Power utilities and factories with metal-clad switchgear need a device that switches a 10 kV feeder and clears its short circuits. One fitter must be able to draw it out for service. We need a withdrawable indoor vacuum circuit breaker with three phases, to IEC 62271-100, for dusty rooms at −15 to +40 °C.

It must fit existing cubicles:
- Six fixed studs of 49 mm stand 210 mm apart across and 275 mm in height, the lower row 282.5 mm above the rails.
- The wheels run 642 mm over their outsides.
- The cubicle's latching slots take tongues of 20 x 5 mm, 670 mm over the tips.
- The shutters are worked by strikers 83 mm high, 636 mm over both.
- The racking crank has a 12 mm square, and the earthing contact wipes a 50 mm bar underneath.

The breaker must not move while closed, close between its two positions, or move while the cubicle's earthing switch is closed. With the control supply dead, one person must still be able to open it and make it ready for the next closing.

| Target | Value |
|---|---|
| Volume | 1,500 a year |
| Rating | 12 kV, 50 Hz, 1250 A |
| Short circuit | 31.5 kA for 3 s, 80 kA peak |
| Insulation | 42 kV for 1 min, 75 kV impulse; bare live metal 120 mm from earth and other phases (IEC 60071-2) |
| Heat at 1250 A | at most 250 W |
| Life | 10,000 operations |
| Control supply | 220 V AC or DC, at most 2 A |
| Ready to close again | within 15 s; by hand with at most 150 N |
| Racking | 200 mm in at most 25 turns; interlock holds against 25 N m on the crank |
| Size in test position | at most 750 mm deep, 720 mm high |
| Mass | at most 160 kg |
| Factory cost | at most €2,000 |

---

**What the ratings turn into**

At 80 kA the current tries to throw the closed contacts apart. With a contact spot of about 1.3 mm radius on a 56 mm contact, the force is 10⁻⁷ × (80,000)² × ln(28/1.3) = 2.0 kN. I press each pair together with about 3.0 kN.

Neighbouring phases push each other sideways with 2 × 10⁻⁷ × (80,000)² / 0.21 = 6.1 kN per metre. Over arms and pole this makes about 1.3 kN m at a pole's foot, or 6.5 kN on each of two bolts 100 mm away. The shelf under the poles therefore gets webs down to the floor.

**The main choices**

| Question | Taken | Rejected, and why |
|---|---|---|
| Holding the interrupter | cast into epoxy | bare in a frame: its 140 mm of ceramic surface lies open to dust |
| Closing energy | springs, charged by a small motor | magnet straight onto the contacts: 44 J in 50 ms is 880 W, or 4 A at 220 V against 2 A allowed |
| Racking | screw with 10 mm lead | pushing by hand: about 860 N; a 5 mm lead: 40 turns |
| Current to the moving contact | foil link | sliding contact: its pressed joint wears with every stroke |
| Housing | folded, welded sheet | aluminium casting: a large tool to pay off over 1,500 a year |

The cost aim settles the last row. It also leads me to one magnet design for all five jobs: trip, close, two overcurrent releases and the closing lock. Only winding, rod and spring differ.

**12 kV at a 210 mm pitch**

Each interrupter wears a 3 mm silicone cushion, so that the resin can shrink without cracking on the ceramic. Round that lie 12 mm of epoxy, giving a barrel of 118 mm. The tulip contacts are the widest bare metal, 87 mm over their springs, which leaves 210 − 87 = 123 mm between phases. Silicone sleeves cover the arms behind them.

**1250 A through a part that moves**

The arm is a copper tube, 50 mm outside and 38 mm inside. The tightest section is the link: 200 foils of 48 x 0.05 mm make 480 mm², or 2.6 A/mm². The foils are welded solid only under the clamps and sag between them, so the contact can travel its 9 mm.

**Storing a closing stroke**

Each contact spring is compressed by a further 3.5 mm after the contacts touch, from 2.1 to 3.1 kN. That takes 9 J a pole, 27 J in all. The opening spring takes 0.41 kN × 42 mm = 17 J. The two closing springs give 2 × 0.84 kN × 40 mm = 67 J, 1.5 times the sum.

Charging them takes at most 2 × 0.94 kN × 18.9 mm = 36 N m. A gear motor of 20 N m through a 13:38 chain gives 55 N m after 5 % loss. Motor and hand lever each drive through a pawl and ratchet, and a freewheel stops the camshaft from running back. Past dead centre the springs rest on the closing latch.

**From cam to contact**

The cam pushes a rocker, and links turn the main shaft by 50°. Three cranks of 28 mm radius press on levers with arms of 100 and 71 mm. Near the closed end each crank and its link are almost in line, so the shaft's torque falls as the contact force rises. The trip latch then props the shaft. Both latches have faces that are arcs about their pivots and turn on needles, which keeps the release force low. An oil damper and a rubber buffer under each pole end the opening stroke.

**Pushing six stiff contacts onto their studs**

Thirty-six fingers a tulip, each pressed on with 20 N, rub with 6 × 36 × 20 × 0.2 = 860 N. Two tongues latch a crossbeam to the cubicle, and the 20 mm square-threaded screw drives the truck away from it.

**Forbidden moves**

Notched bars on the crossbeam mark the two positions. Between them one bar lifts a flap and a rod under the main shaft; in a closed breaker a cam stands over that rod, so the truck stops. The other bar lifts a blocker into the closing latch's way. The earthing switch pushes a slide whose keyhole grips flats on the screw. Beyond the test position a fixed strip, 15 mm square and welded to the truck's side, stands in the switch's way.

**Materials and processes**

| Pieces | Material | Process, and what it asks |
|---|---|---|
| Shell, floor, side plates; partitions | S235; S355 | laser, brake, weld; bend radius equal to the thickness |
| Shield, cover | DC01 | laser, brake, powder coat |
| Truck, crossbeam, bars | S355 | laser, brake, weld, zinc; gaps at folded corners |
| Interlock flap | 42CrMo4 | laser, tap, quench and temper; blackened, since zinc plating could make it brittle |
| Pole bodies | cast epoxy | pressure gelation; 1° draft on the core |
| Arms, terminals | copper ETP | turned, silvered |
| Contacts | copper-chromium | sintered, slots milled |
| Forked cranks, rocker | C45 | forged with 5° draft, then milled |
| Closing cam, latches, rollers | 16MnCr5 | case hardened, ground |
| Racking screw; nut | C45; bronze CuSn12 | turned |
| Fascia | ABS | moulded |

Bearing seats are bored in line after welding, through 45 mm holes in the side plates.

Bought: motor, chain, freewheel, bearings, damper, buffers, foil links, switches, counter and control plug.

**Order of assembly**

1. Braze the interrupters, add cushions, bolt on the upper terminals and cast the poles.
2. Weld, bore and coat the housing.
3. Slide the main shaft through its inner cranks, add the outer bearings and cranks, and pin them.
4. Bolt on the poles and fit their levers from below.
5. Fit rocker, motor, latches and camshaft, then damper, releases and springs.
6. Bolt the truck on from below.
7. Fit arms, shield and cover. Gap and wipe are set on each pole's threaded rod eye.

**Check against the brief**

| Target | Verdict |
|---|---|
| Cubicle interfaces | met as drawn; studs 210 x 275 mm apart, lower row 282.5 mm up, 642 mm over wheels, 670 mm over tongues, 636 mm over strikers 83 mm high, 12 mm square, 50 mm bar |
| 1250 A, 250 W | to be tested; at 45 µΩ a pole, 3 × 1250² × 45 µΩ = 211 W |
| Short circuit | to be tested; 3.0 kN against 2.0 kN; 31.5 kA for 3 s heats the link by about 90 K |
| 120 mm to bare live metal | met as drawn, with 3 mm to spare; 123 mm between tulips; a pole leaning 0.4° uses that up at the upper arms, so their pitch has to be gauged once the poles are bolted on |
| 42 and 75 kV | to be tested |
| 10,000 operations | to be tested |
| Supply 2 A | 1.3 A by sum (motor 0.5, two coils 0.4 each, lock 0.02 A); the motor's starting surge is to be tested |
| Ready in 15 s | met at 220 V DC; one turn at 15 × 13/38 rpm takes 11.7 s; on AC at 85 % the motor gets 168 V and, if its speed follows, takes 15.3 s, a miss that a 14-tooth pinion with a 37-tooth wheel would mend (13.8 s) on the same chain |
| 150 N by hand | met with a loose bar gripped 0.3 m from the shaft; 36 N m / 0.3 m = 120 N, nine strokes; the 10 mm bar isn't in the model yet, and at 120 N × 227 mm / 98 mm³ = 278 MPa it needs a stronger steel than S235 |
| 200 mm in 25 turns | met; 20 turns |
| 25 N m on the crank | to be tested, at risk; the flap sees up to 880 MPa against a yield of 1,000 |
| Forbidden moves | barred, save that a closed breaker can still creep about 2 mm and an open one close up to 1.4 mm off its position, both misses unless the buyer allows them; whether the strip beside the earthing slide withstands the switch's push is to be tested |
| Dead supply | met; trip button and charging lever work by hand |
| Size | met; 671 mm deep against 750, 637 mm high against 720 |
| Mass 160 kg | to be weighed; first estimate 125 kg, the pieces add up to about 141 kg |
| Cost at 1,500 a year | not costed; sheet housing and shared magnet serve it, but the parts must be priced against €2,000 before release |
| Dust, −15 to +40 °C | not shown; damper oil and latch grease must suit −15 °C, and the drive, open through the floor's slots, needs a dust test |
| One fitter draws it out | to be tried; 860 N on the screw takes under 5 N m at the crank |

**Weak spots I accept or must watch**

- At 25 N m the screw thrusts with about 9 kN. The 6 mm interlock flap then sees 340 to 510 MPa, depending on friction. That is bending alone: the notch's ramp meets the flap at its edge, 20 mm off the rod, and twists it with up to 9 kN × 20 mm = 180 N m. On 40 x 6 mm this adds 410 MPa of shear, which makes √(510² + 3 × 410²) = 880 MPa at worst. S355 would yield at 355 MPa, so the flap is made of 42CrMo4, quenched and tempered to a yield of at least 1,000 MPa, 1.1 times the worst stress. It is the first thing to test.
- The screw's 10° lead angle is not self-locking below a friction of 0.18. A closed breaker relies on the interlock, which lets the truck creep about 2 mm. The notches need some play, so I ask the buyer before release whether that much is allowed, and closing up to 1.4 mm off position too; the tulips still overlap by at least 7 mm.
- Outside the test position the earthing slide grips nothing, so there the strip on the truck's side has to keep the earthing switch from closing; whether it withstands the switch's push has to be tested. It starts 12 mm from the slide's middle, which suits a pusher 10 to 20 mm wide. The buyer has to confirm that width.
- The sleeved outer arms pass the shutter brackets' tabs at about 115 mm. That place depends on the sleeve and the voltage test.
- The closing lock needs supply. On a dead supply the breaker can be opened and charged, but not closed.
- The buffers will sag, so the cam is relieved by 2.5° of rocker swing. The closing blocker's head is dressed to its gap with the truck bolted on for trial, before the closing lock's magnet hides it.

design.py (build123d, millimetres) builds the pieces and their assembly, and ends with product, the parts list, where each made piece names the folder of its shop programs. Its other words: bodies: what moves as one, the first standing still; joins: how the copies of a body hold; joints: a tree, each at 0 in the pose drawn; stops: copies that meet at the end of a range; loops: pins that close a linkage; couples: gears, screws, belts and cables; followers: pushed along until they touch; rolls: how it runs on the floor; springs: their two ends; cables: drawn only; order: each copy with the way it comes from, and how far; show: about six seconds of the product at work; along: threaded on before the wire is fixed; pushed: stays until it is moved on; yearly: how many are made in a year; spec: the ratings, loads, sizes and flows of such a product; drives: what moves each axis; tools: tool points with their payload; harnesses: wires and cables with their ends, holds and runs, cut to length; fills: oil, gas, sand, potting or vacuum in a vessel, not drawn. Part 1 of 8:

FILE: design.py
"""Withdrawable vacuum circuit breaker, 12 kV, 1250 A, 31.5 kA, with cast-resin poles and a spring drive.

x runs along the row of poles, y = 0 is the pole axis, the operator stands at +y.
The breaker stands open and discharged, in the test position.
Places in the drive are (y, z); their angles count from +y toward +z.
"""

from functools import cache
from itertools import accumulate
from math import acos, asin, atan2, copysign, cos, degrees, dist, hypot, pi, radians, sin, tan

from build123d import *


def polar(centre, radius, angle):
    return centre[0] + radius * cos(radians(angle)), centre[1] + radius * sin(radians(angle))


def heading(start, end):
    return degrees(atan2(end[1] - start[1], end[0] - start[0]))


# ---------------------------------------------------------------- standard parts and fits
SIDES = (1, -1)
CLEAR = {3: 3.4, 4: 4.5, 5: 5.5, 6: 6.6, 8: 9, 10: 11, 12: 13, 16: 17}
PITCH = {3: 0.5, 4: 0.7, 5: 0.8, 6: 1, 8: 1.25, 10: 1.5, 12: 1.75, 16: 2}
CORE = {3: 2.5, 4: 3.3, 5: 4.2, 6: 5, 8: 6.8, 10: 8.5, 12: 10.2, 16: 14}
HEX_HEAD = {5: (8, 3.5), 6: (10, 4), 10: (16, 6.4)}  # across flats, height
PAN_HEAD = {3: (5.6, 2.4), 4: (8, 3.1), 5: (9.5, 3.7), 6: (12, 4.6), 8: (16, 6)}  # diameter, height
CAP_HEAD = {3: (5.5, 2.5), 4: (7, 3), 6: (10, 5), 8: (13, 6), 10: (16, 8), 12: (18, 10), 16: (24, 14)}  # diameter, key
SUNK_HEAD = 2.24  # times the thread
NUT = {3: (5.5, 2.4), 4: (7, 3.2), 5: (8, 4.7), 6: (10, 5.2), 8: (13, 6.8), 12: (18, 10.8), 20: (30, 10)}  # across flats, height
LOCK_NUT = {3: 4, 4: 5, 5: 6.2, 8: 9.2, 12: 14.4}  # height over the insert
WELD_NUT = {5: (10, 4), 6: (11, 5), 8: (14, 6.5), 10: (17, 8)}  # across flats, height
WASHER = {3: (3.2, 9, 0.8), 5: (5.3, 10, 1), 6: (6.4, 12, 1.6), 8: (8.4, 16, 1.6)}  # bore, outside, thickness
WIDE_WASHER, SPRING_WASHER = (8.4, 20, 2), (6.1, 11.8, 1.6)
CONICAL_WASHER = {6: (6.4, 14, 1.5), 8: (8.4, 18, 2), 10: (10.5, 23, 2.5), 12: (13, 29, 3), 16: (16.4, 32, 2.8)}  # drawn pressed flat
E_CLIP = {3.2: (7, 0.6), 8: (16, 1), 9: (18.5, 1.1)}  # by groove: outside, thickness
CLIP_GROOVE = {4: 3.2, 10: 8, 12: 9}  # by shaft
CLIP_PLAY, CLIP_LAND = 0.05, 2.5
RUN, END_PLAY, LEAD_IN, ROOT_R, UNDERCUT_R = 0.06, 0.1, 0.5, 1, 0.6
SEAT_TIGHT, TIGHT, DRIVE_TIGHT = 0.02, 0.03, 0.05  # interference on the diameter
RACE_PLAY, NEEDLE_PLAY = 0.005, 0.03  # a raceway h5 under its size; the needles' circle F8 of a drawn cup over it
THROUGH, TAPPED = 800, 8  # length of a through cut; depth of the tapped holes in bought units
EDGE_BREAK = 0.3  # blanks too long to tumble are brushed on both faces before they are folded; their edges are drawn square
# Every thread in metal that has neither lock nut nor spring washer is set with medium thread locker.

# ---------------------------------------------------------------- housing
POLE_PITCH, ARM_Z, ARM_RISE = 210, 286, 275
POLE_X = (-POLE_PITCH, 0, POLE_PITCH)
UPPER_Z = ARM_Z + ARM_RISE
HALF_W, SHELL_X, PLATE_T, PLATE_R = 287, 289, 4, 4  # shell and floor stand out past the side plates
BASE_Z, SHELF_Z, KNEE_Z, ROOF_Z = 47, 118, 270, 489
REAR_Y, SLOPE_Y, BACK_Y, SIDE_FRONT_Y, FRONT_Y = -86, 103, 152, 300, 310
FLOOR_Y, LIP_END_Z = -64, (69, 467)
LOWER_LIP_Z, UPPER_LIP_Z, LIP_NOTCH = 100, 455, 10  # between their ends the lips are deeper
FLOOR_Z, CEILING_Z, INNER_X = BASE_Z + PLATE_T, ROOF_Z - PLATE_T, HALF_W - PLATE_T
SHELL_LINE = [(FRONT_Y, UPPER_LIP_Z), (FRONT_Y, ROOF_Z), (BACK_Y, ROOF_Z), (BACK_Y, KNEE_Z), (SLOPE_Y, SHELF_Z),
              (REAR_Y, SHELF_Z), (REAR_Y, BASE_Z), (FLOOR_Y, BASE_Z)]
WINDOW, WINDOW_Z, WINDOW_NICK, WINDOW_NICK_D = (88, 25), 83.5, (42.5, 3.5), 5
BACK_SLOT, BACK_SLOT_Z = (18, 12), 426
ROD_HOLE_D = 60
LEVER_SLOT_Y, HAND_HOLE, HAND_HOLE_X, KEY_HOLE_D = (20, 242), (48, 56), 43, 24  # in the floor
LIFT_HOLE, LIFT_HOLE_D = (176, 455), 34
SHAFT_HOLE_D, PIN_HOLE_D = 45, 16  # the large ones take the pilot bushes of the bar that bores the bearing seats in line
SIDE_HOLES = {16: [(131, 151)], 11: [(184, 71)], 4.5: [(177, 379), (189, 379), (213, 206)]}
SUNK_HOLE, CARRIER_SCREWS = (176, 237), [(207, 350), (280, 350)]
WALL_T, OUTER_WALL_X, INNER_WALL_X, WALL_REAR_Y = 5, 178, 48, 110  # partitions
BAY_IN, BAY_OUT = INNER_WALL_X + WALL_T / 2, OUTER_WALL_X - WALL_T / 2
MID_BAY, END_BAY = BAY_IN - WALL_T, BAY_OUT + WALL_T
CHEEK_Y = (45, 97)
WEB_X, SHELF_WEB_Y = [s * x for s in SIDES for x in (70, 140)], 72
EARTH_BOSS, EARTH_BOSS_D, EARTH_BOSS_H, EARTH_SPIGOT = (-107, 69), 24, 2, (18, 12)
TIE_X, TIE_Z, TIE_Y = -33, 334, 196
BRIDGE_LINE, BRIDGE_W, BRIDGE_T = [(-10, 0), (16, 0), (16, 16), (63, 16)], 16, 2
BRIDGE_SLOT, BRIDGE_SLOTS = (2.5, 6), (36, 46, 56)  # for a cable tie

# ---------------------------------------------------------------- shield, cover, shutter brackets
SHIELD_T, SHIELD_X, SHIELD_Y, SHIELD_Z = 2, 319, 247, 637
WING_FRONT_Y, WING_FOOT_Z, WING_NOTCH_X, WING_HEAD = 295, 83, 294, (281, 491)  # head: its corner over the roof
WING_TAB_Y, WING_TAB_Z, WING_TAB_CUT = 214, (56, 481), 18
WING_BOLTS, WING_SLOT, WING_STUB = [(228, 113), (228, 416)], 16, 12
TOP_PLATE_X, TOP_FLANGE_Y, TOP_FLANGE_R, ROOF_FLANGE_X = 315, 210, 5, (249, 266)  # roof flange: at its edge and at its bend
SHIELD_BOLTS = [(s * 300, z) for s in SIDES for z in (507, 621)]
ROOF_BOLTS = [(x, 226) for x in (-200, 0, 200)]
COVER_T, COVER_X, COVER_Y, COVER_Z = 1.5, 285, 322, (69, 491)
COVER_SIDE_Y, COVER_SIDE_Z, COVER_TAB_OUT, COVER_TAB_Z = 303, 453, 6, 85
COVER_TAB_X, COVER_TAB_W, COVER_TAB_LAP, COVER_TAB_T = 262, 40, 12, 1
COVER_SCREWS, COVER_POST_D = [(s * 230, z) for s in SIDES for z in (89, 466)], 12
FLAG_WINDOW, COUNTER_WINDOW, BAR_SLOT = (26, 16), (30, 12), (58, 11)
PANE, PANE_T = (42, 28), 1.5  # behind each window
FASCIA, FASCIA_Z, FASCIA_H, FASCIA_R, FASCIA_WALL, FASCIA_DRAFT = (370, 340), 278, 9, 12, 2.5, 3
FASCIA_RIB, FASCIA_RIB_X, FASCIA_RIB_Z, WELL_FLARE, GUARD_H = 1.3, 130, (215, 365), 20, 3
FASCIA_SCREWS = [*[(s * 165, z) for s in SIDES for z in (128, 428)], *[(0, z) for z in FASCIA_RIB_Z]]
FASCIA_SCREW, FASCIA_BOSS_D, FASCIA_PILOT = (3, 8), 6, (2.4, 7.2)  # pilot: diameter, depth
RATING_PLATE, RATING_Z, RATING_T, BUTTON_PLAY = (150, 64), 162, 0.5, 1
BRACKET_T, BRACKET_X, BRACKET_Y, BRACKET_Z = 3, (293, 318), (-131, 45), (78, 161)
BRACKET_TAB = 19
BRACKET_SCREWS, BRACKET_HOLES, BRACKET_HOLE_D = [(-44, 103), (27, 103)], [(-44, 133), (27, 133)], 8
SPACER_D = 18

# ---------------------------------------------------------------- truck
PAN_T, PAN_X, PAN_FRONT_Y, PAN_Z, PAN_RIM_Z, PAN_TOP_Z, PAN_FLANGE_X = 3, 298, 285, 6, 44, 44.5, 252
CORNER_GAP = 0.5
PAN_REAR_HOLES = {7: [(s * x, 23.5) for s in SIDES for x in (176, 196)], 12: [(s * 150, 26) for s in SIDES], 4: [(-247, 37)]}
PAN_NOTCHES = [(-18, 18, PAN_Z, 12), (40, 66, PAN_Z, 14), (241, 245, 41, PAN_RIM_Z)]  # x from, to; z from, to; through the whole bend
PAN_NOTCH_DEPTH = 14
PAN_SIDE_HOLES, PAN_SIDE_HOLE_D = [(y, 21.5) for y in (164, 196, 228)], 5
PAN_SCREW = (-33, 28)
TRUCK_BOLTS = [(s * 268, y) for s in SIDES for y in (0, 215)]
HOUSING_FEET, HOUSING_FOOT_D = [*TRUCK_BOLTS, *[(s * 272, -68) for s in SIDES]], 20
WHEEL_Y, FLANGE_D, FLANGE_T, TREAD_D, WHEEL_W, WHEEL_GAP = (-59, 262), 42, 4, 35, 20, 3
WHEEL_Z, WHEEL_RECESS = FLANGE_D / 2, (27, 6)
AXLE_D, AXLE_HEAD, AXLE_THREAD, NEEDLE_D, NEEDLE_W = 12, (17, 6), (8, 17), 18, 12  # needle bearing HK1212
WHEEL_COLLAR_D, AXLE_FLANGE, AXLE_HOLE = 22, 1, 8.2
AXLE_L = WHEEL_W - WHEEL_RECESS[1] + 2 * END_PLAY
BEAM_X, BEAM_Y, BEAM_H, RACK_Z = 322, (286, 314), 40, 26
WEB_Y = BEAM_Y[1] - PAN_T
BEAM_RIB_X, BEAM_RIB_H, BEAM_RIB_T = (60, 205), (22, 4), 6  # at the end of its flat and at its tip; for 25 N m on the crank
TRAVEL, LEAD = 200, 10
SCREW_D, SCREW_CORE_D, SCREW_TIP_D, SCREW_TIP_Y, SCREW_CONE, SCREW_END_Y = 20, 16, 4, -116, 9, 358
TIP_GROOVE_D, TIP_GROOVE_Y = 15, (-105, -104)
THREAD_Y, THREAD_TURNS, THREAD_PLAY, SQUARE, SQUARE_L = 35, 25, 0.2, 12, 13  # square thread 20 x 10
THREAD_GROOVE, NUT_PHASE = LEAD / 2 + THREAD_PLAY, (THREAD_Y + LEAD / 2 - PAN_FRONT_Y + PAN_T) % LEAD
RACK_NUT, RACK_NUT_TAP = (60, 30, 30), 12
RACK_NUT_BOLTS = [(s * 22, RACK_Z) for s in SIDES]
SCREW_BOSS_D, SCREW_BOSS_Y, COLLAR_D, COLLAR_L = 25, (296, 334), 24, 10
SCREW_COLLAR_Y, COLLAR_Y = (SCREW_BOSS_Y[0] - PAN_T, SCREW_BOSS_Y[0] - END_PLAY), SCREW_BOSS_Y[1] + END_PLAY + COLLAR_L / 2
GUIDE_X, GUIDE_T, GUIDE_Z, GUIDE_HEAD_Z, GUIDE_END_Y, SLIDE_PLAY = 100, 5, (9.2, 26), 39, -78, 0.4
TWIN_PLAY = 0.8  # in each of two slots that guide one welded or folded piece
NOTCH_Z, STOP_PIN, STOP_PIN_Z = 19, (5, 16), 17.5
# Closing is barred 1.4 from either end of the travel, and a closed breaker stops the truck after 2.1; the tulips overlap by 7 at least.
FLAP_NOTCH, BLOCKER_NOTCH = (43, 7), (21, 12)  # length of floor and of ramp
TRUCK_RIB_X, RIB_WINDOW_Z, RIB_HOLE_D = (89.5, 110.5), (18, 36), 8
GUSSET_X, GUSSET_L, GUSSET_TOE_Z = (32, -32, -89.5), 100, 15
TONGUE_X, TONGUE_Y, TONGUE_H, TONGUE_T, TONGUE_TRAVEL = (138, 335), 301, 20, 5, 15
TONGUE_TAIL_X, TONGUE_TAIL_H, TONGUE_STEP_X = 84, 10, GUIDE_X - GUIDE_T / 2
CATCH_T, CATCH_BACK, CATCH_PLAY = 8, 16, 0.5
STIRRUP_H, STIRRUP_TAB, STIRRUP_STROKE, STIRRUP_PIN = 28, (14, 16), 6, (3, 12)  # tab: high, long
STIRRUP_X, STIRRUP_PIN_Y = TONGUE_TAIL_X - 2 * CATCH_PLAY, BEAM_Y[1] + STIRRUP_STROKE + STIRRUP_PIN[0] / 2
RAMP_Y, RAMP_Z, RAMP_RISE, RAMP_FLAT, RAMP_ANGLE, RAMP_T, RAMP_TAP = 20, 19, 12, 10, 35, 15, 7  # works the position switches
RAMP_FOOT_Z = RAMP_Z - 4
RAMP_SCREWS = [(RAMP_Y + s * RAMP_FLAT / 2, RAMP_Z) for s in SIDES]
POSITION_X, POSITION_BACK, POSITION_STANDOFF = -129.3, 9, (4.2, 6)  # the rollers stand at the edge of the ramp's flat
HANDLE_X, HANDLE_Y, HANDLE_D, HANDLE_R, HANDLE_TAP = (150, 250), 345, 10, 16, 10
FINGER_X, FINGER_Z, FINGER_W, FINGER_Y, FINGER_PIN = 135, 35.5, 16, 353, (8, 12)
LOCK_SHAFT, LOCK_SHAFT_D, LOCK_SHAFT_OUT, LOCK_FLATS = (66, 29), 12, 5, 8
FLAP_X, FLAP_W, FLAP_T, FLAP_SCREW_PITCH, FLAP_LIFT = (58, 130), 40, 6, 20, 13.5
FLAT_L, LUG_PITCH, LUG_R = FLAP_W + 2, 50, 11
LOCK_X, LOCK_ROD_D, LOCK_ROD_L, LOCK_LIFT, LOCK_GUIDE = 122, 10, 109, 14.5, (10.2, 18, 50)
EARTH_BAR, EARTH_BAR_Y, EARTH_BAR_PITCH = (50, 260, 5), 70, (30, 114)  # 110 A/mm2 in a double earth fault
EARTH_BAR_BOLTS = [(s * EARTH_BAR_PITCH[0] / 2, EARTH_BAR_Y + k * EARTH_BAR_PITCH[1]) for k in (-1, 0, 1) for s in SIDES]
SLIDE_Y, SLIDE_T, SLIDE_STEM_H, SLIDE_TOP_Z, SLIDE_STROKE = -28, 5, 10, 41, 15  # worked by the cubicle's earthing switch
SLIDE_HEAD_X, SLIDE_BRIDGE_X, SLIDE_FLAT_L, SLIDE_PIN = (-30, 14), -125, 16, (3, 20)
SLIDE_LUG_X, SLIDE_LUG_W = -245, 24
EARTH_STOP_GAP = 12  # from the slide's middle; for a pusher 10 to 20 wide

# ---------------------------------------------------------------- pole, outside
BARREL_R, NECK_R, BOSS_R, BOSS_Y = 59, 40, 38, -98
SHOULDER_Z, NECK_Z, SHOULDER_BLEND, BOSS_BLEND, CROWN_R = 503, 524, 14, (8, 10), BOSS_R + 0.3
BULGE_HALF, BULGE_Y, BULGE_R, BULGE_Z, BULGE_EDGE, BULGE_BLEND = 57.5, -89, 50, 297, 13, 6
RIB_Y, RIB_R, RIB_T, RIB_Z, RIB_PITCH, RIB_COUNT = -48, 57, (9, 4), 149, 16, 5  # thick at root and tip
FOOT, FOOT_H, FOOT_R, FOOT_EDGE, ROOT_BLEND = (128, 164), 34, 13, 2, 2.5
VENT_H, VENT_W, VENT_SLOPE = 3.5, (56, 78), 20
FIELD, FIELD_Z, FIELD_DEPTH, FLASH = (74, 20), 424, 0.8, 0.2
FOOT_BOLTS, INSERT_D, INSERT_L = [(a * 50, b * 48) for a in SIDES for b in SIDES], 16, 26
TERMINAL_D, TERMINAL_Y, TERMINAL_TAP = 50, -100, 26
ARM_L, ARM_BORE, ARM_BASE = 170, 38, 15
SLEEVE_R, COLLAR_R, CUP_R, CUP_WALL = 31.5, 42.5, 48.5, 3
SLEEVE_BORE, COLLAR_BORE = 48.8, 74.4  # as moulded: the rubber is stretched over arm and boss
COLLAR_Z, CUP_Z = (-11, 17), (141, 185)  # along the arm, from the terminal's face
SLEEVE_RINGS, RING_PITCH, RING_R = [(SLEEVE_R, 29, 5), (SLEEVE_R, 129, 5), (COLLAR_R, 0, 4)], 4, 0.7  # radius, middle, count

# ---------------------------------------------------------------- tulip 49
TULIP_Z, FINGER_PAIRS, FINGER_T, GRIP_R = 179, 18, 3, 24.3
GRIP_Z, CAGE_Z, CAGE_T, CAGE_D, CAGE_BORE, CAGE_SEAT_R = (14.5, 23), 9.5, 1.5, 85, 53, 32
FINGER_HALF, FINGER_WAIST_R, FINGER_BACK_R, GARTER_SEAT_R = 31, 30, 41.5, 38.5
GARTER_D, GARTER_Z, GARTER_TURNS, GARTER_FURROW = 5, (17, 25), 144, 0.4  # the turns as ridges of a closed ring
GARTER_R = hypot(GARTER_SEAT_R, FINGER_T) + GARTER_D / 2
CAGE_NOTCH, CAGE_SLOT = 2.4, 2 * (FINGER_T + END_PLAY)
CAGE_ROOT_R = CAGE_SEAT_R - 0.3  # the fingers stand as on a stud, each pressed on with 20 N; off it they close onto the rings
CAGE_POST_R, CAGE_POST_D, CAGE_POST_END, CAGE_POSTS = 37, 4.5, 3, 3

# ---------------------------------------------------------------- pole, inside
CAVITY_R, CAVITY_Z, THROAT_R, CORE_DRAFT = 44, 324, 28, 1
POCKET_HALF, POCKET_Y, POCKET_R, PAD_Z = 33, -74, 12, 271
LOWER_END_Y, UPPER_END_Y, TERMINAL_EDGE, KEY_GROOVE = -48, 22, 10, (-90, 6, 2)  # groove: y, width, depth
CERAMIC_R, CERAMIC_BORE_R, CERAMIC_Z, CERAMIC_RIB, CUSHION_T = 44, 38, (345, 485), 10, 3
CAP_T, CAP_R, CAP_H, CAP_BEND = 1, 41.5, 14, 3
BOTTLE_Z = (CERAMIC_Z[0] - CAP_H, CERAMIC_Z[1] + CAP_H)
SCREEN_R, SCREEN_T, SCREEN_H, SCREEN_MOUTH = 36, 1, (40, 46), 62  # heights below and above the envelope's middle
BRAZE_GAP = 0.1
GAP, WIPE = 9, 3.5
CONTACT_Z, CONTACT_D, CONTACT_T, SEAT_T, SEAT_RIM = 424, 56, 6, 10, 5  # the fixed contact's face
CONTACT_DISH, CONTACT_SPIGOT, ARC_SLOTS, ARC_SLOT = (20, 1), (12, 2), 4, (3, 13)  # slot: width, offset
FIXED_STEM_D, FIXED_SHOULDER_D, FIXED_STEM_Z, STEM_TOP_Z, STEM_TAP, STEM_BOLT_Z = 34, 46, CONTACT_Z + CONTACT_T + SEAT_T, 541, 30, 566
STEM_BOLT_POCKET_D = 30
STEM_D, STEM_SHOULDER_D, STEM_Z, STEM_FLAT, STEM_FLAT_L = 28, 34, 300, 12, 36
BELLOWS_D, BELLOWS_BORE, BELLOWS_Z = 48, 36, (BOTTLE_Z[0] + CAP_T, 380)
HOOD_R, HOOD_H, END_SHIELD_R, END_SHIELD_H, GETTER = 28, 16, 33, 24, (51, 57, 0.3)
GUIDE_FLANGE, GUIDE_L, DRAFT = (46, 3), 26, 0.6
LINK_W, LINK_T, LINK_R, LINK_Y, LINK_BOLTS = 48, 10, 7, (-70, -21, 16), [(s * 10, -60) for s in SIDES]
LINK_FOIL = 0.05
LINK_SLACK, LINK_TAP, INSERT_TAP = (-48.5, 25), 16, 17  # slack: where it starts to sag, and how steeply
STUD_COLLAR, STUD_ANCHOR, STUD_THREAD, STUD_Z = (28, 8), (20, 45), 35, STEM_Z - LINK_T - CONICAL_WASHER[12][2]
ROD_Z, ROD_R, ROD_NECK_R, ROD_WAIST_Z = (122, STUD_Z - STUD_COLLAR[1]), 27, 18, 204
SHED_R, SHED_T, SHED_Z = 35, 6, (153, 169, 185, 201, 217, 233)
SPRING_CUP_D, SPRING_CUP_BORE, SPRING_CUP_L, SPRING_CUP_FLOOR, SPRING_CUP_HEX = 44, 36, 74, 4, (46, 8)
PLUG_D, PLUG_PITCH, PLUG_L, PLUG_RELIEF, PLUG_KEY_HOLES = 38, 1.5, 10, (38.4, 3), (3, 29, 4)  # holes: diameter, circle, depth
PLUG_HEAD_T, PLUG_NECK_D, PLUG_THREAD = 4, 35.5, (PLUG_RELIEF[1] - SPRING_CUP_HEX[1], PLUG_L)
PLUNGER_D, PLUNGER_HEAD, PLUNGER_Z, PLUNGER_FLATS, PLUNGER_TAP = 20, (35.6, 6), 99, (17, 7), 22  # flats: across, long
EYE_SLOT, EYE_THREAD, EYE_NUT_T = 0.8, (12, 38), 6  # the thread's ends, from the eye
BUFFER = (20, 15, 6)  # diameter, height, stud length

# ---------------------------------------------------------------- drive
SHAFT_D, BEARING_D, BEARING_W, BEARING_SPLIT_D, BOSS_D, BOSS_LIP = 25, 47, 12, 32, 58, (42, 2)  # bearing 6005
BOSS_W = BEARING_W + BOSS_LIP[1]
MAIN, MAIN_SHAFT_X, SWING, CLOSED = (168, 168), (-224, 238), 50, 48.3  # the cam throws the shaft past the trip latch, and it falls back onto it
SHAFT_SPACER = (26, 32, 13.5)
PIN_D, PIN_HEAD, EYE_R, HUB_R = 10, (14, 2.5), 11, 20
BLADE_T, CHEEK_T, FORK_GAP = 10, 6, 10.5
FORK_W = FORK_GAP + 2 * CHEEK_T
SIDE_PLAY = (FORK_GAP - BLADE_T) / 2
WIDE_GRIP = FORK_W + 2 * (SIDE_PLAY + CHEEK_T)
FORGE_DRAFT, FORK_ROOT, CROSS_PIN, CRANK_END_PIN, SMALL_PIN, ROTOR_PIN = 5, 16.5, 8, 6, 5, 3
PIVOT, LEVER_FRONT, LEVER_WAIST_R, LEVER_HUB_D = (71, 84), 100, 17, 30
LEVER_TILT = degrees(asin((GAP + WIPE) / 2 / PIVOT[0]))
ROD_PIN, LEVER_PIN = polar(PIVOT, -PIVOT[0], LEVER_TILT), polar(PIVOT, LEVER_FRONT, LEVER_TILT)
POLE_CRANK = (28, 331)  # radius, angle
TOGGLE_PIN = polar(MAIN, *POLE_CRANK)
CAM, CAM_X, CAM_HUB_W, CAM_ROLLER_D, ROLLER_D = (230, 312), -113, 16, 28, 20
ROCKER, ROCKER_HUB_R, DRIVE_CRANK = (176, 240), 12, (42, 35)
ROCKER_PIN, DRIVE_PIN = polar(ROCKER, *DRIVE_CRANK), polar(MAIN, *DRIVE_CRANK)
OVER_CENTRE, MOTOR_STOP, CHARGED, RISE_END, DROP_OFF = 183, 190, 195, 325, 329  # degrees of the camshaft from rest
CAM_BLENDS, CAM_STEP, ROLLER_LEAD = (10, 20), 10, 0.7
RISE_START, CAM_RELIEF = CHARGED, 2.5  # relief in degrees of the rocker: the open breaker rests on its buffers, clear of the base circle
CRANK_W, THROW, CRANK_PIN_D, CRANK_PIN_GROOVE, HOOK_D, HOOK_W, HOOK_END = 16, 20, 14, 42, 12, 8, 9
CAMSHAFT_HALF, CAMSHAFT_END_D, CRANK_DISC_D = 89, 20, 80
POST_D, POST_GROOVE = 20, 52.5
CLOSING_POST, OPENING_POST, OPENING_CRANK = (275, 68), (188, 462), (50, 25)
REST_ANGLE = heading(CAM, CLOSING_POST)
CLOSING_X = [CAM_X + s * (CAMSHAFT_HALF - CRANK_W + CRANK_PIN_GROOVE) for s in SIDES]
OPENING_X = END_BAY - POST_GROOVE
LATCH, LATCH_X, LATCH_T, LATCH_HUB_R, LATCH_BITE, LATCH_LIFT, PROP_LIFT = (212.5, 232), 70, 8, 12, 6, 17, 21
HOOK_BITE, HOOK_ARC, OVERTRAVEL = 8, 5, 1.6
LATCH_CRANK, STOP_ARM_R, STOP_ARM_ROOT = (50, 55), 30, 15.5
PROP_SEAT = polar(MAIN, LATCH_CRANK[0], LATCH_CRANK[1] - SWING)
STOP_ANGLE = heading(CAM, LATCH) - degrees(acos(STOP_ARM_R / dist(CAM, LATCH)))
HOOK_SEAT = polar(CAM, STOP_ARM_R, STOP_ANGLE)
PROP_REACH, HOOK_REACH = dist(LATCH, PROP_SEAT) - ROLLER_D / 2 - OVERTRAVEL, dist(LATCH, HOOK_SEAT) + ROLLER_D / 2 + END_PLAY
PADDLE, PROP_W, HOOK_ARM, HOOK_NOSE = (-14, 6, 37), 12, (11, 22.5), 11  # paddle: back, face, height
REST_PIN = (10, 28)
LATCH_REST = (LATCH[0] + PADDLE[1] + REST_PIN[0] / 2, 248.5)
STUD_D, ROCKER_STUD_D, STUD_JOURNAL, STUD_HOLE = 24, 29, 12, 12.2
ROLLER_BORE, LATCH_BEARING_D = 13, 16  # needle cage K10x13x10, needle bearing HK1208
SEAT, SEAT_POCKET, SEAT_BLOCK = (172, 263), (8.5, 2), (12, 8, 26)
SPRING_PEG, SPRING_PEG_OUT, SPRING_PEG_SEAT, SPRING_PEG_AT = (4, 12), 5, 9, (SEAT[1] - LATCH[1], 0)
SPRING_PEG_Y = LATCH[0] + PADDLE[0] - SPRING_PEG_OUT + SPRING_PEG[1] / 2
DAMPER_X, DAMPER_CRANK = 96, (STOP_ARM_R, 280)
DAMPER_PIN = polar(MAIN, *DAMPER_CRANK)
DAMPER_D, DAMPER_PITCH, DAMPER_L, DAMPER_STROKE, DAMPER_ROD, DAMPER_CAP, DAMPER_CH = 20, 1.5, 79, 12.5, 6.3, 15, 7
DAMPER_OUT, DAMPER_TRAVEL = 22.5, 11.5
DAMPER_Y, DAMPER_Z = DAMPER_PIN[0] + CAM_ROLLER_D / 2 + DAMPER_OUT - DAMPER_TRAVEL, MAIN[1] - STOP_ARM_R
DAMPER_BLOCK_Y, DAMPER_BLOCK = 247.5, (123, 20, 35)
DAMPER_DOWEL, DAMPER_DOWEL_AT, DAMPER_DOWEL_SEAT = (10, 24), (DAMPER_BLOCK_Y, DAMPER_Z), 20
DAMPER_BOLTS = [(DAMPER_BLOCK_Y, DAMPER_Z + s * 9.5) for s in SIDES]
LOCK_CAM_R, LOCK_CAM_W = 33, 14
BLOCKER_X, BLOCKER_Y, BLOCKER_W, BLOCKER_T, BLOCKER_KNEE_Z, BLOCKER_REACH = -85, 196, 20, 4, 56, (16.5, 21)  # reach of foot and head
BLOCKER_HEAD_W, BLOCKER_CRANK_Z, BLOCKER_GAP = 12, 160, 0.5
BLOCKER_STUDS, BLOCKER_LIFT, BLOCKER_HOLE = [(BLOCKER_Y, z) for z in (72, 140)], GUIDE_Z[1] - NOTCH_Z + END_PLAY, (32, 24)
TAIL_TIP = (-2, -32)
LATCH_TAIL = [(0, 0), (-10, 0), (-10, -30, 2), TAIL_TIP, (TAIL_TIP[0], -22), (5, -9)]
BLOCKER_HEAD_Y, BLOCKER_TOP_Z = LATCH[0] + TAIL_TIP[0] + BLOCKER_GAP, LATCH[1] + TAIL_TIP[1] - BLOCKER_GAP

# ---------------------------------------------------------------- charging
CHAIN_X, CHAIN_PITCH, CHAIN_LINKS, CHAIN_ROLLER, CHAIN_INNER, CHAIN_OUTER = -143, 9.525, 58, 6.35, 5.72, 11  # ISO 606 06B-1
CHAIN_PLATE, CHAIN_PIN = 8.2, (3.3, 13.5)
WHEEL_TEETH, PINION_TEETH, TOOTH_W, TOOTH_TIP, TOOTH_FLANK = 38, 13, 5.3, 2, 20
WHEEL_R, PINION_R = (CHAIN_PITCH / 2 / sin(pi / n) for n in (WHEEL_TEETH, PINION_TEETH))
CHAIN_CENTRES, CHAIN_ANGLE = 150, -78
MOTOR = polar(CAM, CHAIN_CENTRES, CHAIN_ANGLE)
FREEWHEEL_D, FREEWHEEL_W, FREEWHEEL_SPLIT_D, BACKSTOP_BOSS_D = 52, 15, 36, 68
WHEEL_HUB, WHEEL_NOSE, WHEEL_BUSH = (80, 12), (36, 3), (28, 15)  # diameter, length
RATCHET_R, RATCHET_X = (17.5, 22), CHAIN_X + (WHEEL_HUB[1] + CRANK_W) / 2 + SIDE_PLAY  # root, tip
PAWL_PIVOT, PAWL_EYE_R, PAWL_LUG, PAWL_LUG_R, PAWL_ANCHOR, PAWL_LIFT = (-21, 23), 8.5, (-4.5, 28), 4.5, (24, 20), 15  # on the chain wheel
PAWL_X, PAWL_SPRING_X = CHAIN_X + (WHEEL_HUB[1] + BLADE_T) / 2 + SIDE_PLAY, -123.75
CAMSHAFT_BODY = (CAM_X - CAMSHAFT_HALF + CRANK_W, CAM_X + CAMSHAFT_HALF - CRANK_W)
PINION_HUB, MOTOR_SHAFT_D, MOTOR_SHAFT_X = (28, 14), 16, (-80, -148)
GEARBOX_Y, GEARBOX_Z, GEARBOX_W, MOTOR_CAN, MOTOR_CAN_D, MOTOR_CAN_L = (228, 302), (62, 192), 40, (265, 98), 62, 78
MOTOR_BOLTS, MOTOR_SLOT, MOTOR_END_BELL, BRUSH_CAP = [(240, 180), (290, 180), (240, 110), (290, 110)], 4, 22, (12, 3)
GEARBOX_LID, GEARBOX_SCREWS, SEAM = 14, [(y, z) for y in (234, 296) for z in (69, 140, 185)], 0.6
FREEWHEEL_SEAT, HAND_SHIM = (CAMSHAFT_BODY[0], FREEWHEEL_W / 2 - OUTER_WALL_X), (25, 35, 1)
HAND_W, HAND_WEB_T, HAND_HUB_D, HAND_STEP = 15, 7, 72, 39  # only the arm, from its step on, has the full width
HAND_BACK = FREEWHEEL_SEAT[1] + HAND_SHIM[2]
HAND_X, HAND_ANGLE, HAND_SWING, HAND_ARM, HAND_SOCKET = HAND_BACK + HAND_W / 2, 12, 25, (73, 20), (10, 30)
HAND_JOURNAL = (HAND_BACK, HAND_BACK + HAND_WEB_T + SIDE_PLAY)
HAND_RATCHET_R, HAND_RATCHET_X, HAND_RATCHET_ANGLE = (21, 25), HAND_JOURNAL[1] + BLADE_T / 2, HAND_ANGLE + 180
HAND_STROKES, HAND_PITCH, HAND_PIN_ANGLE = 9, 20.5, 61  # the last stroke ends at 189 degrees; the pin goes through the two teeth that bear least
HAND_PAWL_PIVOT, HAND_PAWL_LUG, HAND_PAWL_NOSE, HAND_PAWL_LIFT = (-29, 30), (-25, 44), 8, 11  # from the ratchet's middle
HAND_PAWL_ANCHOR, HAND_PAWL_SPRING_X = polar(HAND_PAWL_LUG, dist(PAWL_ANCHOR, PAWL_LUG), -3), HAND_JOURNAL[1] + CHEEK_T + 3
HAND_STOP_R, HAND_STOP_ANGLE, HAND_STOP_PIN, HAND_TAIL_R, HAND_LUG, HAND_LUG_T = 46, 150, (12, 24), 60, (45, 20), 5
HAND_SLOT_W = HAND_STOP_PIN[0] + 2 * CORNER_GAP
ANCHOR_D, ANCHOR_NECK, ANCHOR_END = 4, (2.8, 1.4), 2.5  # grooved pin with a neck for a spring
HAND_STOP, HAND_POST = polar(CAM, HAND_STOP_R, HAND_STOP_ANGLE), (270, 420)

# ---------------------------------------------------------------- signals and control
SIGNAL, SIGNAL_CRANK, SIGNAL_LINK_T, SIGNAL_LINK_W = (245, 406), (30, 5), 3, 20
SIGNAL_X = MAIN_SHAFT_X[1] - BLADE_T / 2
SIGNAL_GRIP = BLADE_T + SIGNAL_LINK_T + 2 * SIDE_PLAY
AUX_BODY, AUX_WAYS, AUX_PITCH, ROTOR_D, ROTOR_END_X = (46, 50, 85), 8, 9, 10, 68
AUX_SCREWS = [(SIGNAL[0], SIGNAL[1] + s * 18) for s in SIDES]
FLAG_R, FLAG_W, FLAG_SPAN, FLAG_WALL, FLAG_HUB_R, FLAG_PIN_X = 56, 30, (-9, 59), 3, 10, 76
COUNTER, COUNTER_SHAFT, COUNTER_Y, COUNTER_PIN, COUNTER_PIN_X = (70, 32, 40), (6, 18), 268, (2, 12), 60
COUNTER_SCREWS = [(y, SIGNAL[1]) for y in (266, 288)]
CHARGE_X, CHARGE_CAM_W, CHARGE_NOSE_R, CHARGE_LIFT = -88, 8, 8, 10
CHARGE_ANGLE = 90 + CHARGE_LIFT + CHARGED + 9  # the microswitch opens between dead centre and the latch
CHARGE_PIVOT, CHARGE_T, CHARGE_BAR_H, CHARGE_FLAG_Y, CHARGE_FLAG_Z, CHARGE_FLAG_W = (180, 342), 2, 14, 305, (378, 416), 36
WINDOWS = [(x, SIGNAL[1]) for x in (LATCH_X, CHARGE_X - CHARGE_FLAG_W / 2, MID_BAY - COUNTER[2] / 2)]  # position, charge, counter
CHARGE_STUD, CHARGE_STUD_HOLE = (14, 10, 8), 8.2  # shoulder, journal, thread
MICRO_L, MICRO_H, MICRO_T, MICRO_HOLE, MICRO_HX, MICRO_HY = 27.8, 15.9, 10.3, 3.1, 22.2, 10.3  # size V3
MICRO_PLUNGER, MICRO_FREE, MICRO_TRAVEL, MICRO_TAB, MICRO_TAB_T, MICRO_TAB_L = 6.3, 10.75, 2.2, 4.8, 0.5, 8
MICRO_COMMON, MICRO_BREAK, MICRO_MAKE = -9, 4.5, -1.5  # places of the tabs along their sides
MICRO_AT, MICRO_SPOTS, CHARGE_TAB = (204, 368.3), [(s * MICRO_HX / 2, -s * MICRO_HY / 2) for s in SIDES], (8, 8, 28)  # tab: wide, high, reach
MICRO_X = [CHARGE_X + 2 * CHARGE_T + k * MICRO_T for k in range(3)]  # one in each lead of the motor, one in the closing coil's
MICRO_BLOCK = (30, 20, -MICRO_X[-1] - MICRO_T / 2 - BAY_IN)
MICRO_SCREWS = [(MICRO_AT[0] + u, MICRO_AT[1] - v) for u, v in MICRO_SPOTS]
MICRO_HINGE, MICRO_LEVER, MICRO_TILT, MICRO_SWING, MICRO_PRESSED, MICRO_ROLLER = (-11.5, 8.2), 25, 6.9, 6.8, 5.6, 4.8
POSITION_SWITCHES = [(RAMP_Y + POSITION_BACK, 1), (RAMP_Y + TRAVEL - POSITION_BACK, -1)]  # test, service: y, and which side is up
POSITION_SCREWS = [(POSITION_X + v, y - way * u) for y, way in POSITION_SWITCHES for u, v in MICRO_SPOTS]
BOARD_AT, BOARD, BOARD_T, BOARD_HOLES, CARRIER, CARRIER_T, STANDOFF = (245, 328), (96, 135), 1.6, (86, 125), (102, 145), 4, (4.2, 10)
RECTIFIER, RECTIFIER_HOLE, LEAD_PITCH, LEAD_D, LEAD_L, LEAD_HOLE = (15.2, 6.3), 3.6, 10.4, 1, 2.7, 1.3  # case KBPC6: square, high
RECTIFIER_SPOTS = {"MOTOR": (32, 3), "CLOSE": (0, 3), "TRIP": (-32, 3), "LOCK": (-32, -19)}
HEADER_PITCH, HEADER_DEEP = 5.08, 10  # pluggable terminal on the board's top edge; its pins in turn:
HEADER_NETS = ["MOTOR_MINUS", "MOTOR_N", "MOTOR_L", "MOTOR_PLUS", "RELAY_SET", "CLOSE_MINUS", "CLOSE_N", "CLOSE_L", "COIL_MINUS", "COIL_PLUS",
               "TRIP_MINUS", "TRIP_N", "TRIP_L", "TRIP_PLUS"]
LOCK_NETS = ["LOCK_MINUS", "LOCK_N", "LOCK_L", "LOCK_PLUS"]  # on an upright terminal of their own
STRIP_AT, STRIP, STRIP_WAYS, STRIP_PITCH, STRIP_FOOT = (208.5, 400), (93, 30, 22), 8, 8.5, (12, 5)
STRIP_SCREWS = [(STRIP_AT[0] + s * (STRIP[0] - STRIP_FOOT[0]) / 2, STRIP_AT[1]) for s in SIDES]
ELBOW_AT, ELBOW_D, ELBOW_Z, ELBOW_L, ELBOW_FLANGE = (100, 277), 38, 22, 35, (56, 48, 4)
ELBOW_SCREWS = [(ELBOW_AT[0] - 22, ELBOW_AT[1] + s * 18) for s in SIDES]
HOOD_X, HOOD_Y, HOOD_Z, HOOD_GLAND_Z, HOOD_GLAND_L = (-135, 15), (253, 295), (535, 612), 590, 25
HOOD_LEVER = [(-30, 556, 8), (-62, 524, 12), (-86, 548, 10), (-82, 574, 10), (-132, 616, 2), (-100, 622, 4)]
PLUG_ROWS, PLUG_PIN, PLUG_PIN_PITCH = (15, 16, 15), (2.5, 5), 8
PEG, PEG_D, PEG_L, PEG_COLLAR_D = (-30, 547), 10, 20, 16

# ---------------------------------------------------------------- releases
MAGNET_W, MAGNET_L, MAGNET_H, YOKE_T = 40, 50, 32, 3  # rectangular tube EN 10219
MAGNET_Y, RELEASE_Z, RELEASE_STROKE, RUN_UP = 273, 257, 7, 2  # the armature runs free before it meets the latch
LOCK_STROKE = 4  # short, so that the lock picks up warm and at 85 % of its voltage
RELEASE_X = BAY_IN + MAGNET_W / 2
OVERCURRENT_X, END_TAPS = (BAY_OUT - MAGNET_W / 2, (BAY_IN + BAY_OUT) / 2), [(s * 10, -11) for s in SIDES]
BRACKET_COIL_SCREWS = [(OVERCURRENT_X[1] + u, RELEASE_Z + v) for u, v in END_TAPS]
LOCK_MAGNET, MAGNET_TAPS = (270, 210), [(s * 10, -10) for s in SIDES]  # M4 in the wall of 3: a screw of class 4.8 breaks before the thread strips
COIL_SCREWS, LOCK_SCREWS = ([(y + u, z + v) for u, v in MAGNET_TAPS] for y, z in ((MAGNET_Y, RELEASE_Z), LOCK_MAGNET))
TUBE_D, TUBE_BORE, CORE_HEAD, CORE_FACE, CORE_NOSE, CORE_BORE = 15, 14, (18, 2), 4, 10, 4.2  # places along the push count from the yoke's middle
CONE_D, CONE_H, CONE_ANGLE, ARMATURE_END, ARMATURE_TAP = 13, 5, 60, -40, 9
CONE_SLOPE, RESIDUAL_GAP, TUBE_END = tan(radians(CONE_ANGLE / 2)), 0.2, ARMATURE_END + CORE_HEAD[1] + RELEASE_STROKE
CONE_TIP, CORE_END = CORE_FACE - RELEASE_STROKE - RESIDUAL_GAP + CONE_H, MAGNET_L / 2 + CORE_HEAD[1]
PUSH_ROD_D, PUSH_GROOVE_W, PUSH_THREAD, PUSH_TIP, SHORT_TIP = 4, 0.65, (CONE_TIP - TAPPED, CONE_TIP), MAGNET_Y - LATCH[0] - PADDLE[1] - RUN_UP, 31
BOBBIN_D, BOBBIN_CHEEK, BOBBIN_CHEEK_Y, BOBBIN_RIM_Z, BOBBIN_ROOT_R = 18, (32, 3), 18, 19, 0.8  # cheek: wide, thick
BOBBIN_PLAY = 1.5  # for the tube's tolerance
WINDING_D, WINDING_LEAD_D, COIL_TAB_PITCH, COIL_TAB_ROOT, TAB_EYE = 31, 0.8, 14, (7, 4), (1.6, 3)
BUTTON_D, BUTTON_L, BUTTON_WALL, BUTTON_BOSS_D = 22, 17, 3, 6.8
SHELF_BRACKET_W, SHELF_BRACKET_Z, SHELF_SCREWS = 40, (207, 238, 253), [(MAGNET_Y + s * 11, 216) for s in SIDES]  # z: foot, shelf, top
BAIL_T, BAIL_X, BAIL_Z, BAIL_PIN, BAIL_LIFT = 2, (LATCH_X + LATCH_T / 2 + END_PLAY, 168), (244, 266), (6, 20), 21
BAIL_FINGER_H, BAIL_FINGER_GAP = 6, 2
LATCH_LUG = [(0, -3), (21, -3, 1), (21, 4, 1), (0, 4)]
LOCK_PLATE_Y, LOCK_PLATE_W, LOCK_WINDOW, LOCK_EAR_H = LOCK_MAGNET[0] + ARMATURE_END + RELEASE_STROKE - LOCK_STROKE, 20, (10, 11), 10
LOCK_SWITCH_X, LOCK_SWITCH_PRESS = -RELEASE_X - MAGNET_W / 2 - WALL_T, 1.6
LOCK_SWITCH = (LOCK_PLATE_Y + LOCK_STROKE + MICRO_FREE - LOCK_SWITCH_PRESS, LOCK_MAGNET[1] + 3)
LOCK_SWITCH_SCREWS = [(LOCK_SWITCH[0] - v, LOCK_SWITCH[1] + u) for u, v in MICRO_SPOTS]
LOCK_CARRIER = [(231, 193, 3), (288, 193, 3), (288, 208, 3), (256, 231, 3), (244, 231, 3)]

# ---------------------------------------------------------------- wiring
GROMMET_HOLE, GROMMET_BORE, GROMMET_D, GROMMET_BARB_D, GROMMET_LIP = 22, 17, 27, 24, 2
SADDLE, SADDLE_BASE, SADDLE_GAP, SADDLE_EYE = (22, 15, 9), 3, 12, (5.5, 1.8)  # tie mount
SADDLE_RISE, LOOM_RISE = 11, 15  # from its foot to the middle of a branch, and of the main loom
TRUNK, SWITCH_PASS, MOTOR_PASS, FLOOR_PASS, EARTH_STUD = (232, 461), (177.5, 385), (212, MOTOR_CAN[1]), (-243, 218), (285, 455)
BOARD_PASS = (275, 315)
PASSES = {OUTER_WALL_X: [TRUNK, BOARD_PASS], INNER_WALL_X: [TRUNK], -INNER_WALL_X: [TRUNK, SWITCH_PASS], -OUTER_WALL_X: [TRUNK, MOTOR_PASS]}
COIL_TABS_Y, MOTOR_LEADS_X = MAGNET_Y + BOBBIN_CHEEK_Y, -135
# Tie mounts by partition: the face that they stand on, then the place of each and the way that its bundle runs.
SADDLES = {OUTER_WALL_X: (-1, [((290, 435), 90), ((290, 375), 90)]), INNER_WALL_X: (1, [((COIL_TABS_Y, 320), 90)]),
           -INNER_WALL_X: (-1, [((250, 415), 120), ((COIL_TABS_Y, 330), 90)]),
           -OUTER_WALL_X: (-1, [((226, 150), 90), ((205, 240), 115), ((178, 315), 90), ((204, 446), 92)])}
PAN_SADDLES = [(-175, y) for y in (75, 180)]

# ---------------------------------------------------------------- control conduit
CONDUIT_D, CONDUIT_ROOT_D, CONDUIT_BORE, CONDUIT_PITCH, CONDUIT_CUFF = 32, 28, 24, 6.5, 12
CONDUIT_WAY = [(ELBOW_AT[0] + ELBOW_L, ELBOW_AT[1], ROOF_Z + ELBOW_Z), (205, 286, 514), (252, 305, 548), (245, 313, 590),
               (195, 303, 607), (120, 284, 599), (HOOD_X[1] + HOOD_GLAND_L, sum(HOOD_Y) / 2, HOOD_GLAND_Z)]

# ---------------------------------------------------------------- springs: wire, outside, active coils, free length
CONTACT_SPRING = (7, 35, 4, 61.5)  # 2.1 kN at touch, 3.1 kN closed
CLOSING_SPRING = (7, 48, 20, 220)  # 0.48 to 1.19 kN each, 67 J for the pair
OPENING_SPRING = (4.5, 36, 33, 211)  # 0.32 to 0.49 kN: it holds the breaker open with 15 N m against the air's 9; 1.2 m/s over the gap
LATCH_SPRING = (0.9, 8, 11, 31)
TONGUE_SPRING = (1.2, 14, 9, 48)
HAND_SPRING = (1, 10, 50, 70)
STIRRUP_SPRING = (2.5, 32, 3.5, 36)
ARMATURE_SPRING = (0.6, 17, 3, 20)  # 0.6 to 1.2 N
LOCK_SPRING = (0.6, 17, 3, 17)  # 0.6 to 0.95 N
PAWL_SPRING = (0.5, 5, 30, 24)  # 2 N


# ================================================================ features
def side(x):
    """The plane across x; it is drawn on in (y, z) and faces +x."""
    return Plane.YZ.offset(x)


def front(y):
    """The plane across y; it is drawn on in (x, z) and faces -y."""
    return Plane.XZ.offset(-y)


def level(z):
    return Plane.XY.offset(z)


def outline(corners):
    """A face through corners (u, v) or (u, v, radius)."""
    with BuildSketch() as sketch:
        with BuildLine():
            Polyline(*[c[:2] for c in corners], close=True)
        make_face()
        for u, v, radius in (c for c in corners if len(c) == 3):
            fillet(sketch.vertices().sort_by_distance((u, v, 0))[0], radius)
    return sketch.face()

def sheet_faces(line, thickness, radius):
    """Corners of both faces of a bent sheet whose metal lies to the left of the line."""
    ways = [heading(a, b) for a, b in zip(line, line[1:])]
    near, far = [line[0]], [polar(line[0], thickness, ways[0] + 90)]
    for corner, before, after in zip(line[1:], ways, ways[1:]):
        turn = (after - before + 180) % 360 - 180
        near.append((*corner, radius + thickness * (turn > 0)))
        far.append((*polar(corner, thickness / cos(radians(turn / 2)), before + turn / 2 + 90), radius + thickness * (turn < 0)))
    return near + [line[-1]], far + [polar(line[-1], thickness, ways[-1] + 90)]


def folded(line, thickness, radius=None):
    """The section of a bent sheet; the inside radius is one thickness unless given."""
    near, far = sheet_faces(line, thickness, radius or thickness)
    return outline(near + far[::-1])


def prism(face, plane, length, mode=Mode.ADD):
    extrude(plane * face, amount=length, dir=plane.z_dir, mode=mode)


def turned(section, mode=Mode.ADD):
    """Revolves a section in (radius, z), a face or its corners, about z."""
    revolve(Plane.XZ * (section if isinstance(section, Face) else outline(section)), Axis.Z, mode=mode)


def rounds(plane, spots, diameter, length, mode=Mode.ADD):
    """Cylinders that stand on a plane; a negative length goes behind it."""
    with BuildSketch(plane) as sketch:
        with Locations(*spots):
            Circle(diameter / 2)
    extrude(sketch.sketch, amount=length, dir=plane.z_dir, mode=mode)


def holes(plane, spots, diameter, depth=None):
    """Holes from a plane along its normal, or right through."""
    rounds(plane if depth else plane.offset(-THROUGH), spots, diameter, depth or 2 * THROUGH, Mode.SUBTRACT)


def blind_tapped(plane, spots, size, depth):
    """Tapped holes along the plane's normal, drilled three pitches deeper than the thread."""
    holes(plane, spots, size, depth)
    holes(plane, spots, CORE[size], depth + copysign(3 * PITCH[size], depth))


def disc(diameter, z0, z1, mode=Mode.ADD):
    rounds(level(z0), [(0, 0)], diameter, z1 - z0, mode)


def bore(diameter, z0=-THROUGH, z1=THROUGH):
    disc(diameter, z0, z1, Mode.SUBTRACT)


def block(xs, ys, zs, mode=Mode.ADD):
    with Locations((sum(xs) / 2, sum(ys) / 2, sum(zs) / 2)):
        Box(*(abs(b - a) for a, b in (xs, ys, zs)), mode=mode)


def about(middle, width):
    return middle - width / 2, middle + width / 2


def cross_hole(diameter, z=0, angle=90):
    with Locations(Pos(0, 0, z) * Rot(0, 0, angle) * Rot(0, 90, 0)):
        Cylinder(diameter / 2, THROUGH, mode=Mode.SUBTRACT)


def groove(root_d, outer_d, z0, z1):
    turned([(root_d / 2, z0), (outer_d / 2 + 1, z0), (outer_d / 2 + 1, z1), (root_d / 2, z1)], Mode.SUBTRACT)


def seam(body, plane):
    """A fine groove round a case where two of its shells meet."""
    edge = max((body & plane).faces(), key=lambda face: face.area).outer_wire()
    extrude(Face(edge.offset_2d(SEAM), [edge.offset_2d(-SEAM)]), amount=SEAM / 2, both=True, mode=Mode.SUBTRACT)


def parting_line(plane, flank):
    """The fine ridge that the mould's halves leave on a round body; the flank's corners are (radius, z)."""
    edge = outline(flank + [(-r, *rest) for r, *rest in flank[::-1]]).outer_wire()
    extrude(plane * Face(edge.offset_2d(FLASH)), amount=FLASH, both=True)


def clipped_journal(diameter, z0, z1, play=RUN):
    """A running journal that ends in the groove and land for an E-clip."""
    root = CLIP_GROOVE[diameter]
    back = z1 + E_CLIP[root][1] + CLIP_PLAY
    r, end = (diameter - play) / 2, back + CLIP_LAND
    turned([(0, z0), (r, z0), (r, z1), (root / 2, z1), (root / 2, back), (r, back), (r, end - LEAD_IN), (r - LEAD_IN, end), (0, end)])


def arm_face(hub_r, length, eye_r):
    """A hub at the origin and an eye along x, joined by their tangents."""
    lean = degrees(acos((hub_r - eye_r) / length))
    hub, eye = (0, 0), (length, 0)
    with BuildSketch() as sketch:
        with BuildLine():
            ThreePointArc(polar(hub, hub_r, lean), (-hub_r, 0), polar(hub, hub_r, -lean))
            Line(polar(hub, hub_r, -lean), polar(eye, eye_r, -lean))
            ThreePointArc(polar(eye, eye_r, -lean), (length + eye_r, 0), polar(eye, eye_r, lean))
            Line(polar(eye, eye_r, lean), polar(hub, hub_r, lean))
        make_face()
    return sketch.face()


def ring(inside, outside, length):
    with BuildPart() as part:
        disc(outside, 0, length)
        bore(inside)
    return part.part


def coil(spring, length):
    wire, outside = spring[:2]
    return ring(outside - 2 * wire, outside, length)


def hooked_coil(spring, length):
    """An extension spring, drawn from the middle of the wire at one hook to that at the other; both open toward +x."""
    wire, outside = spring[:2]
    r = (outside - wire) / 2
    with BuildPart() as part:
        add(Pos(0, 0, 2 * r) * coil(spring, length - 4 * r))
        for end, way in ((0, 1), (length, -1)):
            with BuildLine(Plane.XZ) as hook:
                ThreePointArc((r, end + way * r), (0, end), (-r, end + way * r))
                Line((-r, end + way * r), (-r, end + way * 2 * r))
            with BuildSketch(level(end + way * r)) as section:
                with Locations((r, 0)):
                    Circle((wire - TIGHT) / 2)
            sweep(section.sketch, hook.wire())
        disc(2 * outside, 0, length, Mode.INTERSECT)
    return part.part


def hook_ends(first, second, spring, seats=(HOOK_D, HOOK_D)):
    """The ends of an extension spring that is hooked over two pins."""
    way = heading(first, second)
    return polar(first, -(seats[0] + spring[0]) / 2, way), polar(second, (seats[1] + spring[0]) / 2, way)


def on_wheel(spot, angle=CHAIN_ANGLE):
    """Where a spot of the chain wheel, or of what stands at another angle on the camshaft, lies in the drive."""
    return polar(CAM, hypot(*spot), angle + heading((0, 0), spot))


CLOSING_ENDS = hook_ends(CLOSING_POST, polar(CAM, THROW, REST_ANGLE), CLOSING_SPRING)
OPENING_ENDS = hook_ends(polar(MAIN, *OPENING_CRANK), OPENING_POST, OPENING_SPRING)
HAND_ANCHOR = on_wheel(HAND_LUG, HAND_ANGLE)
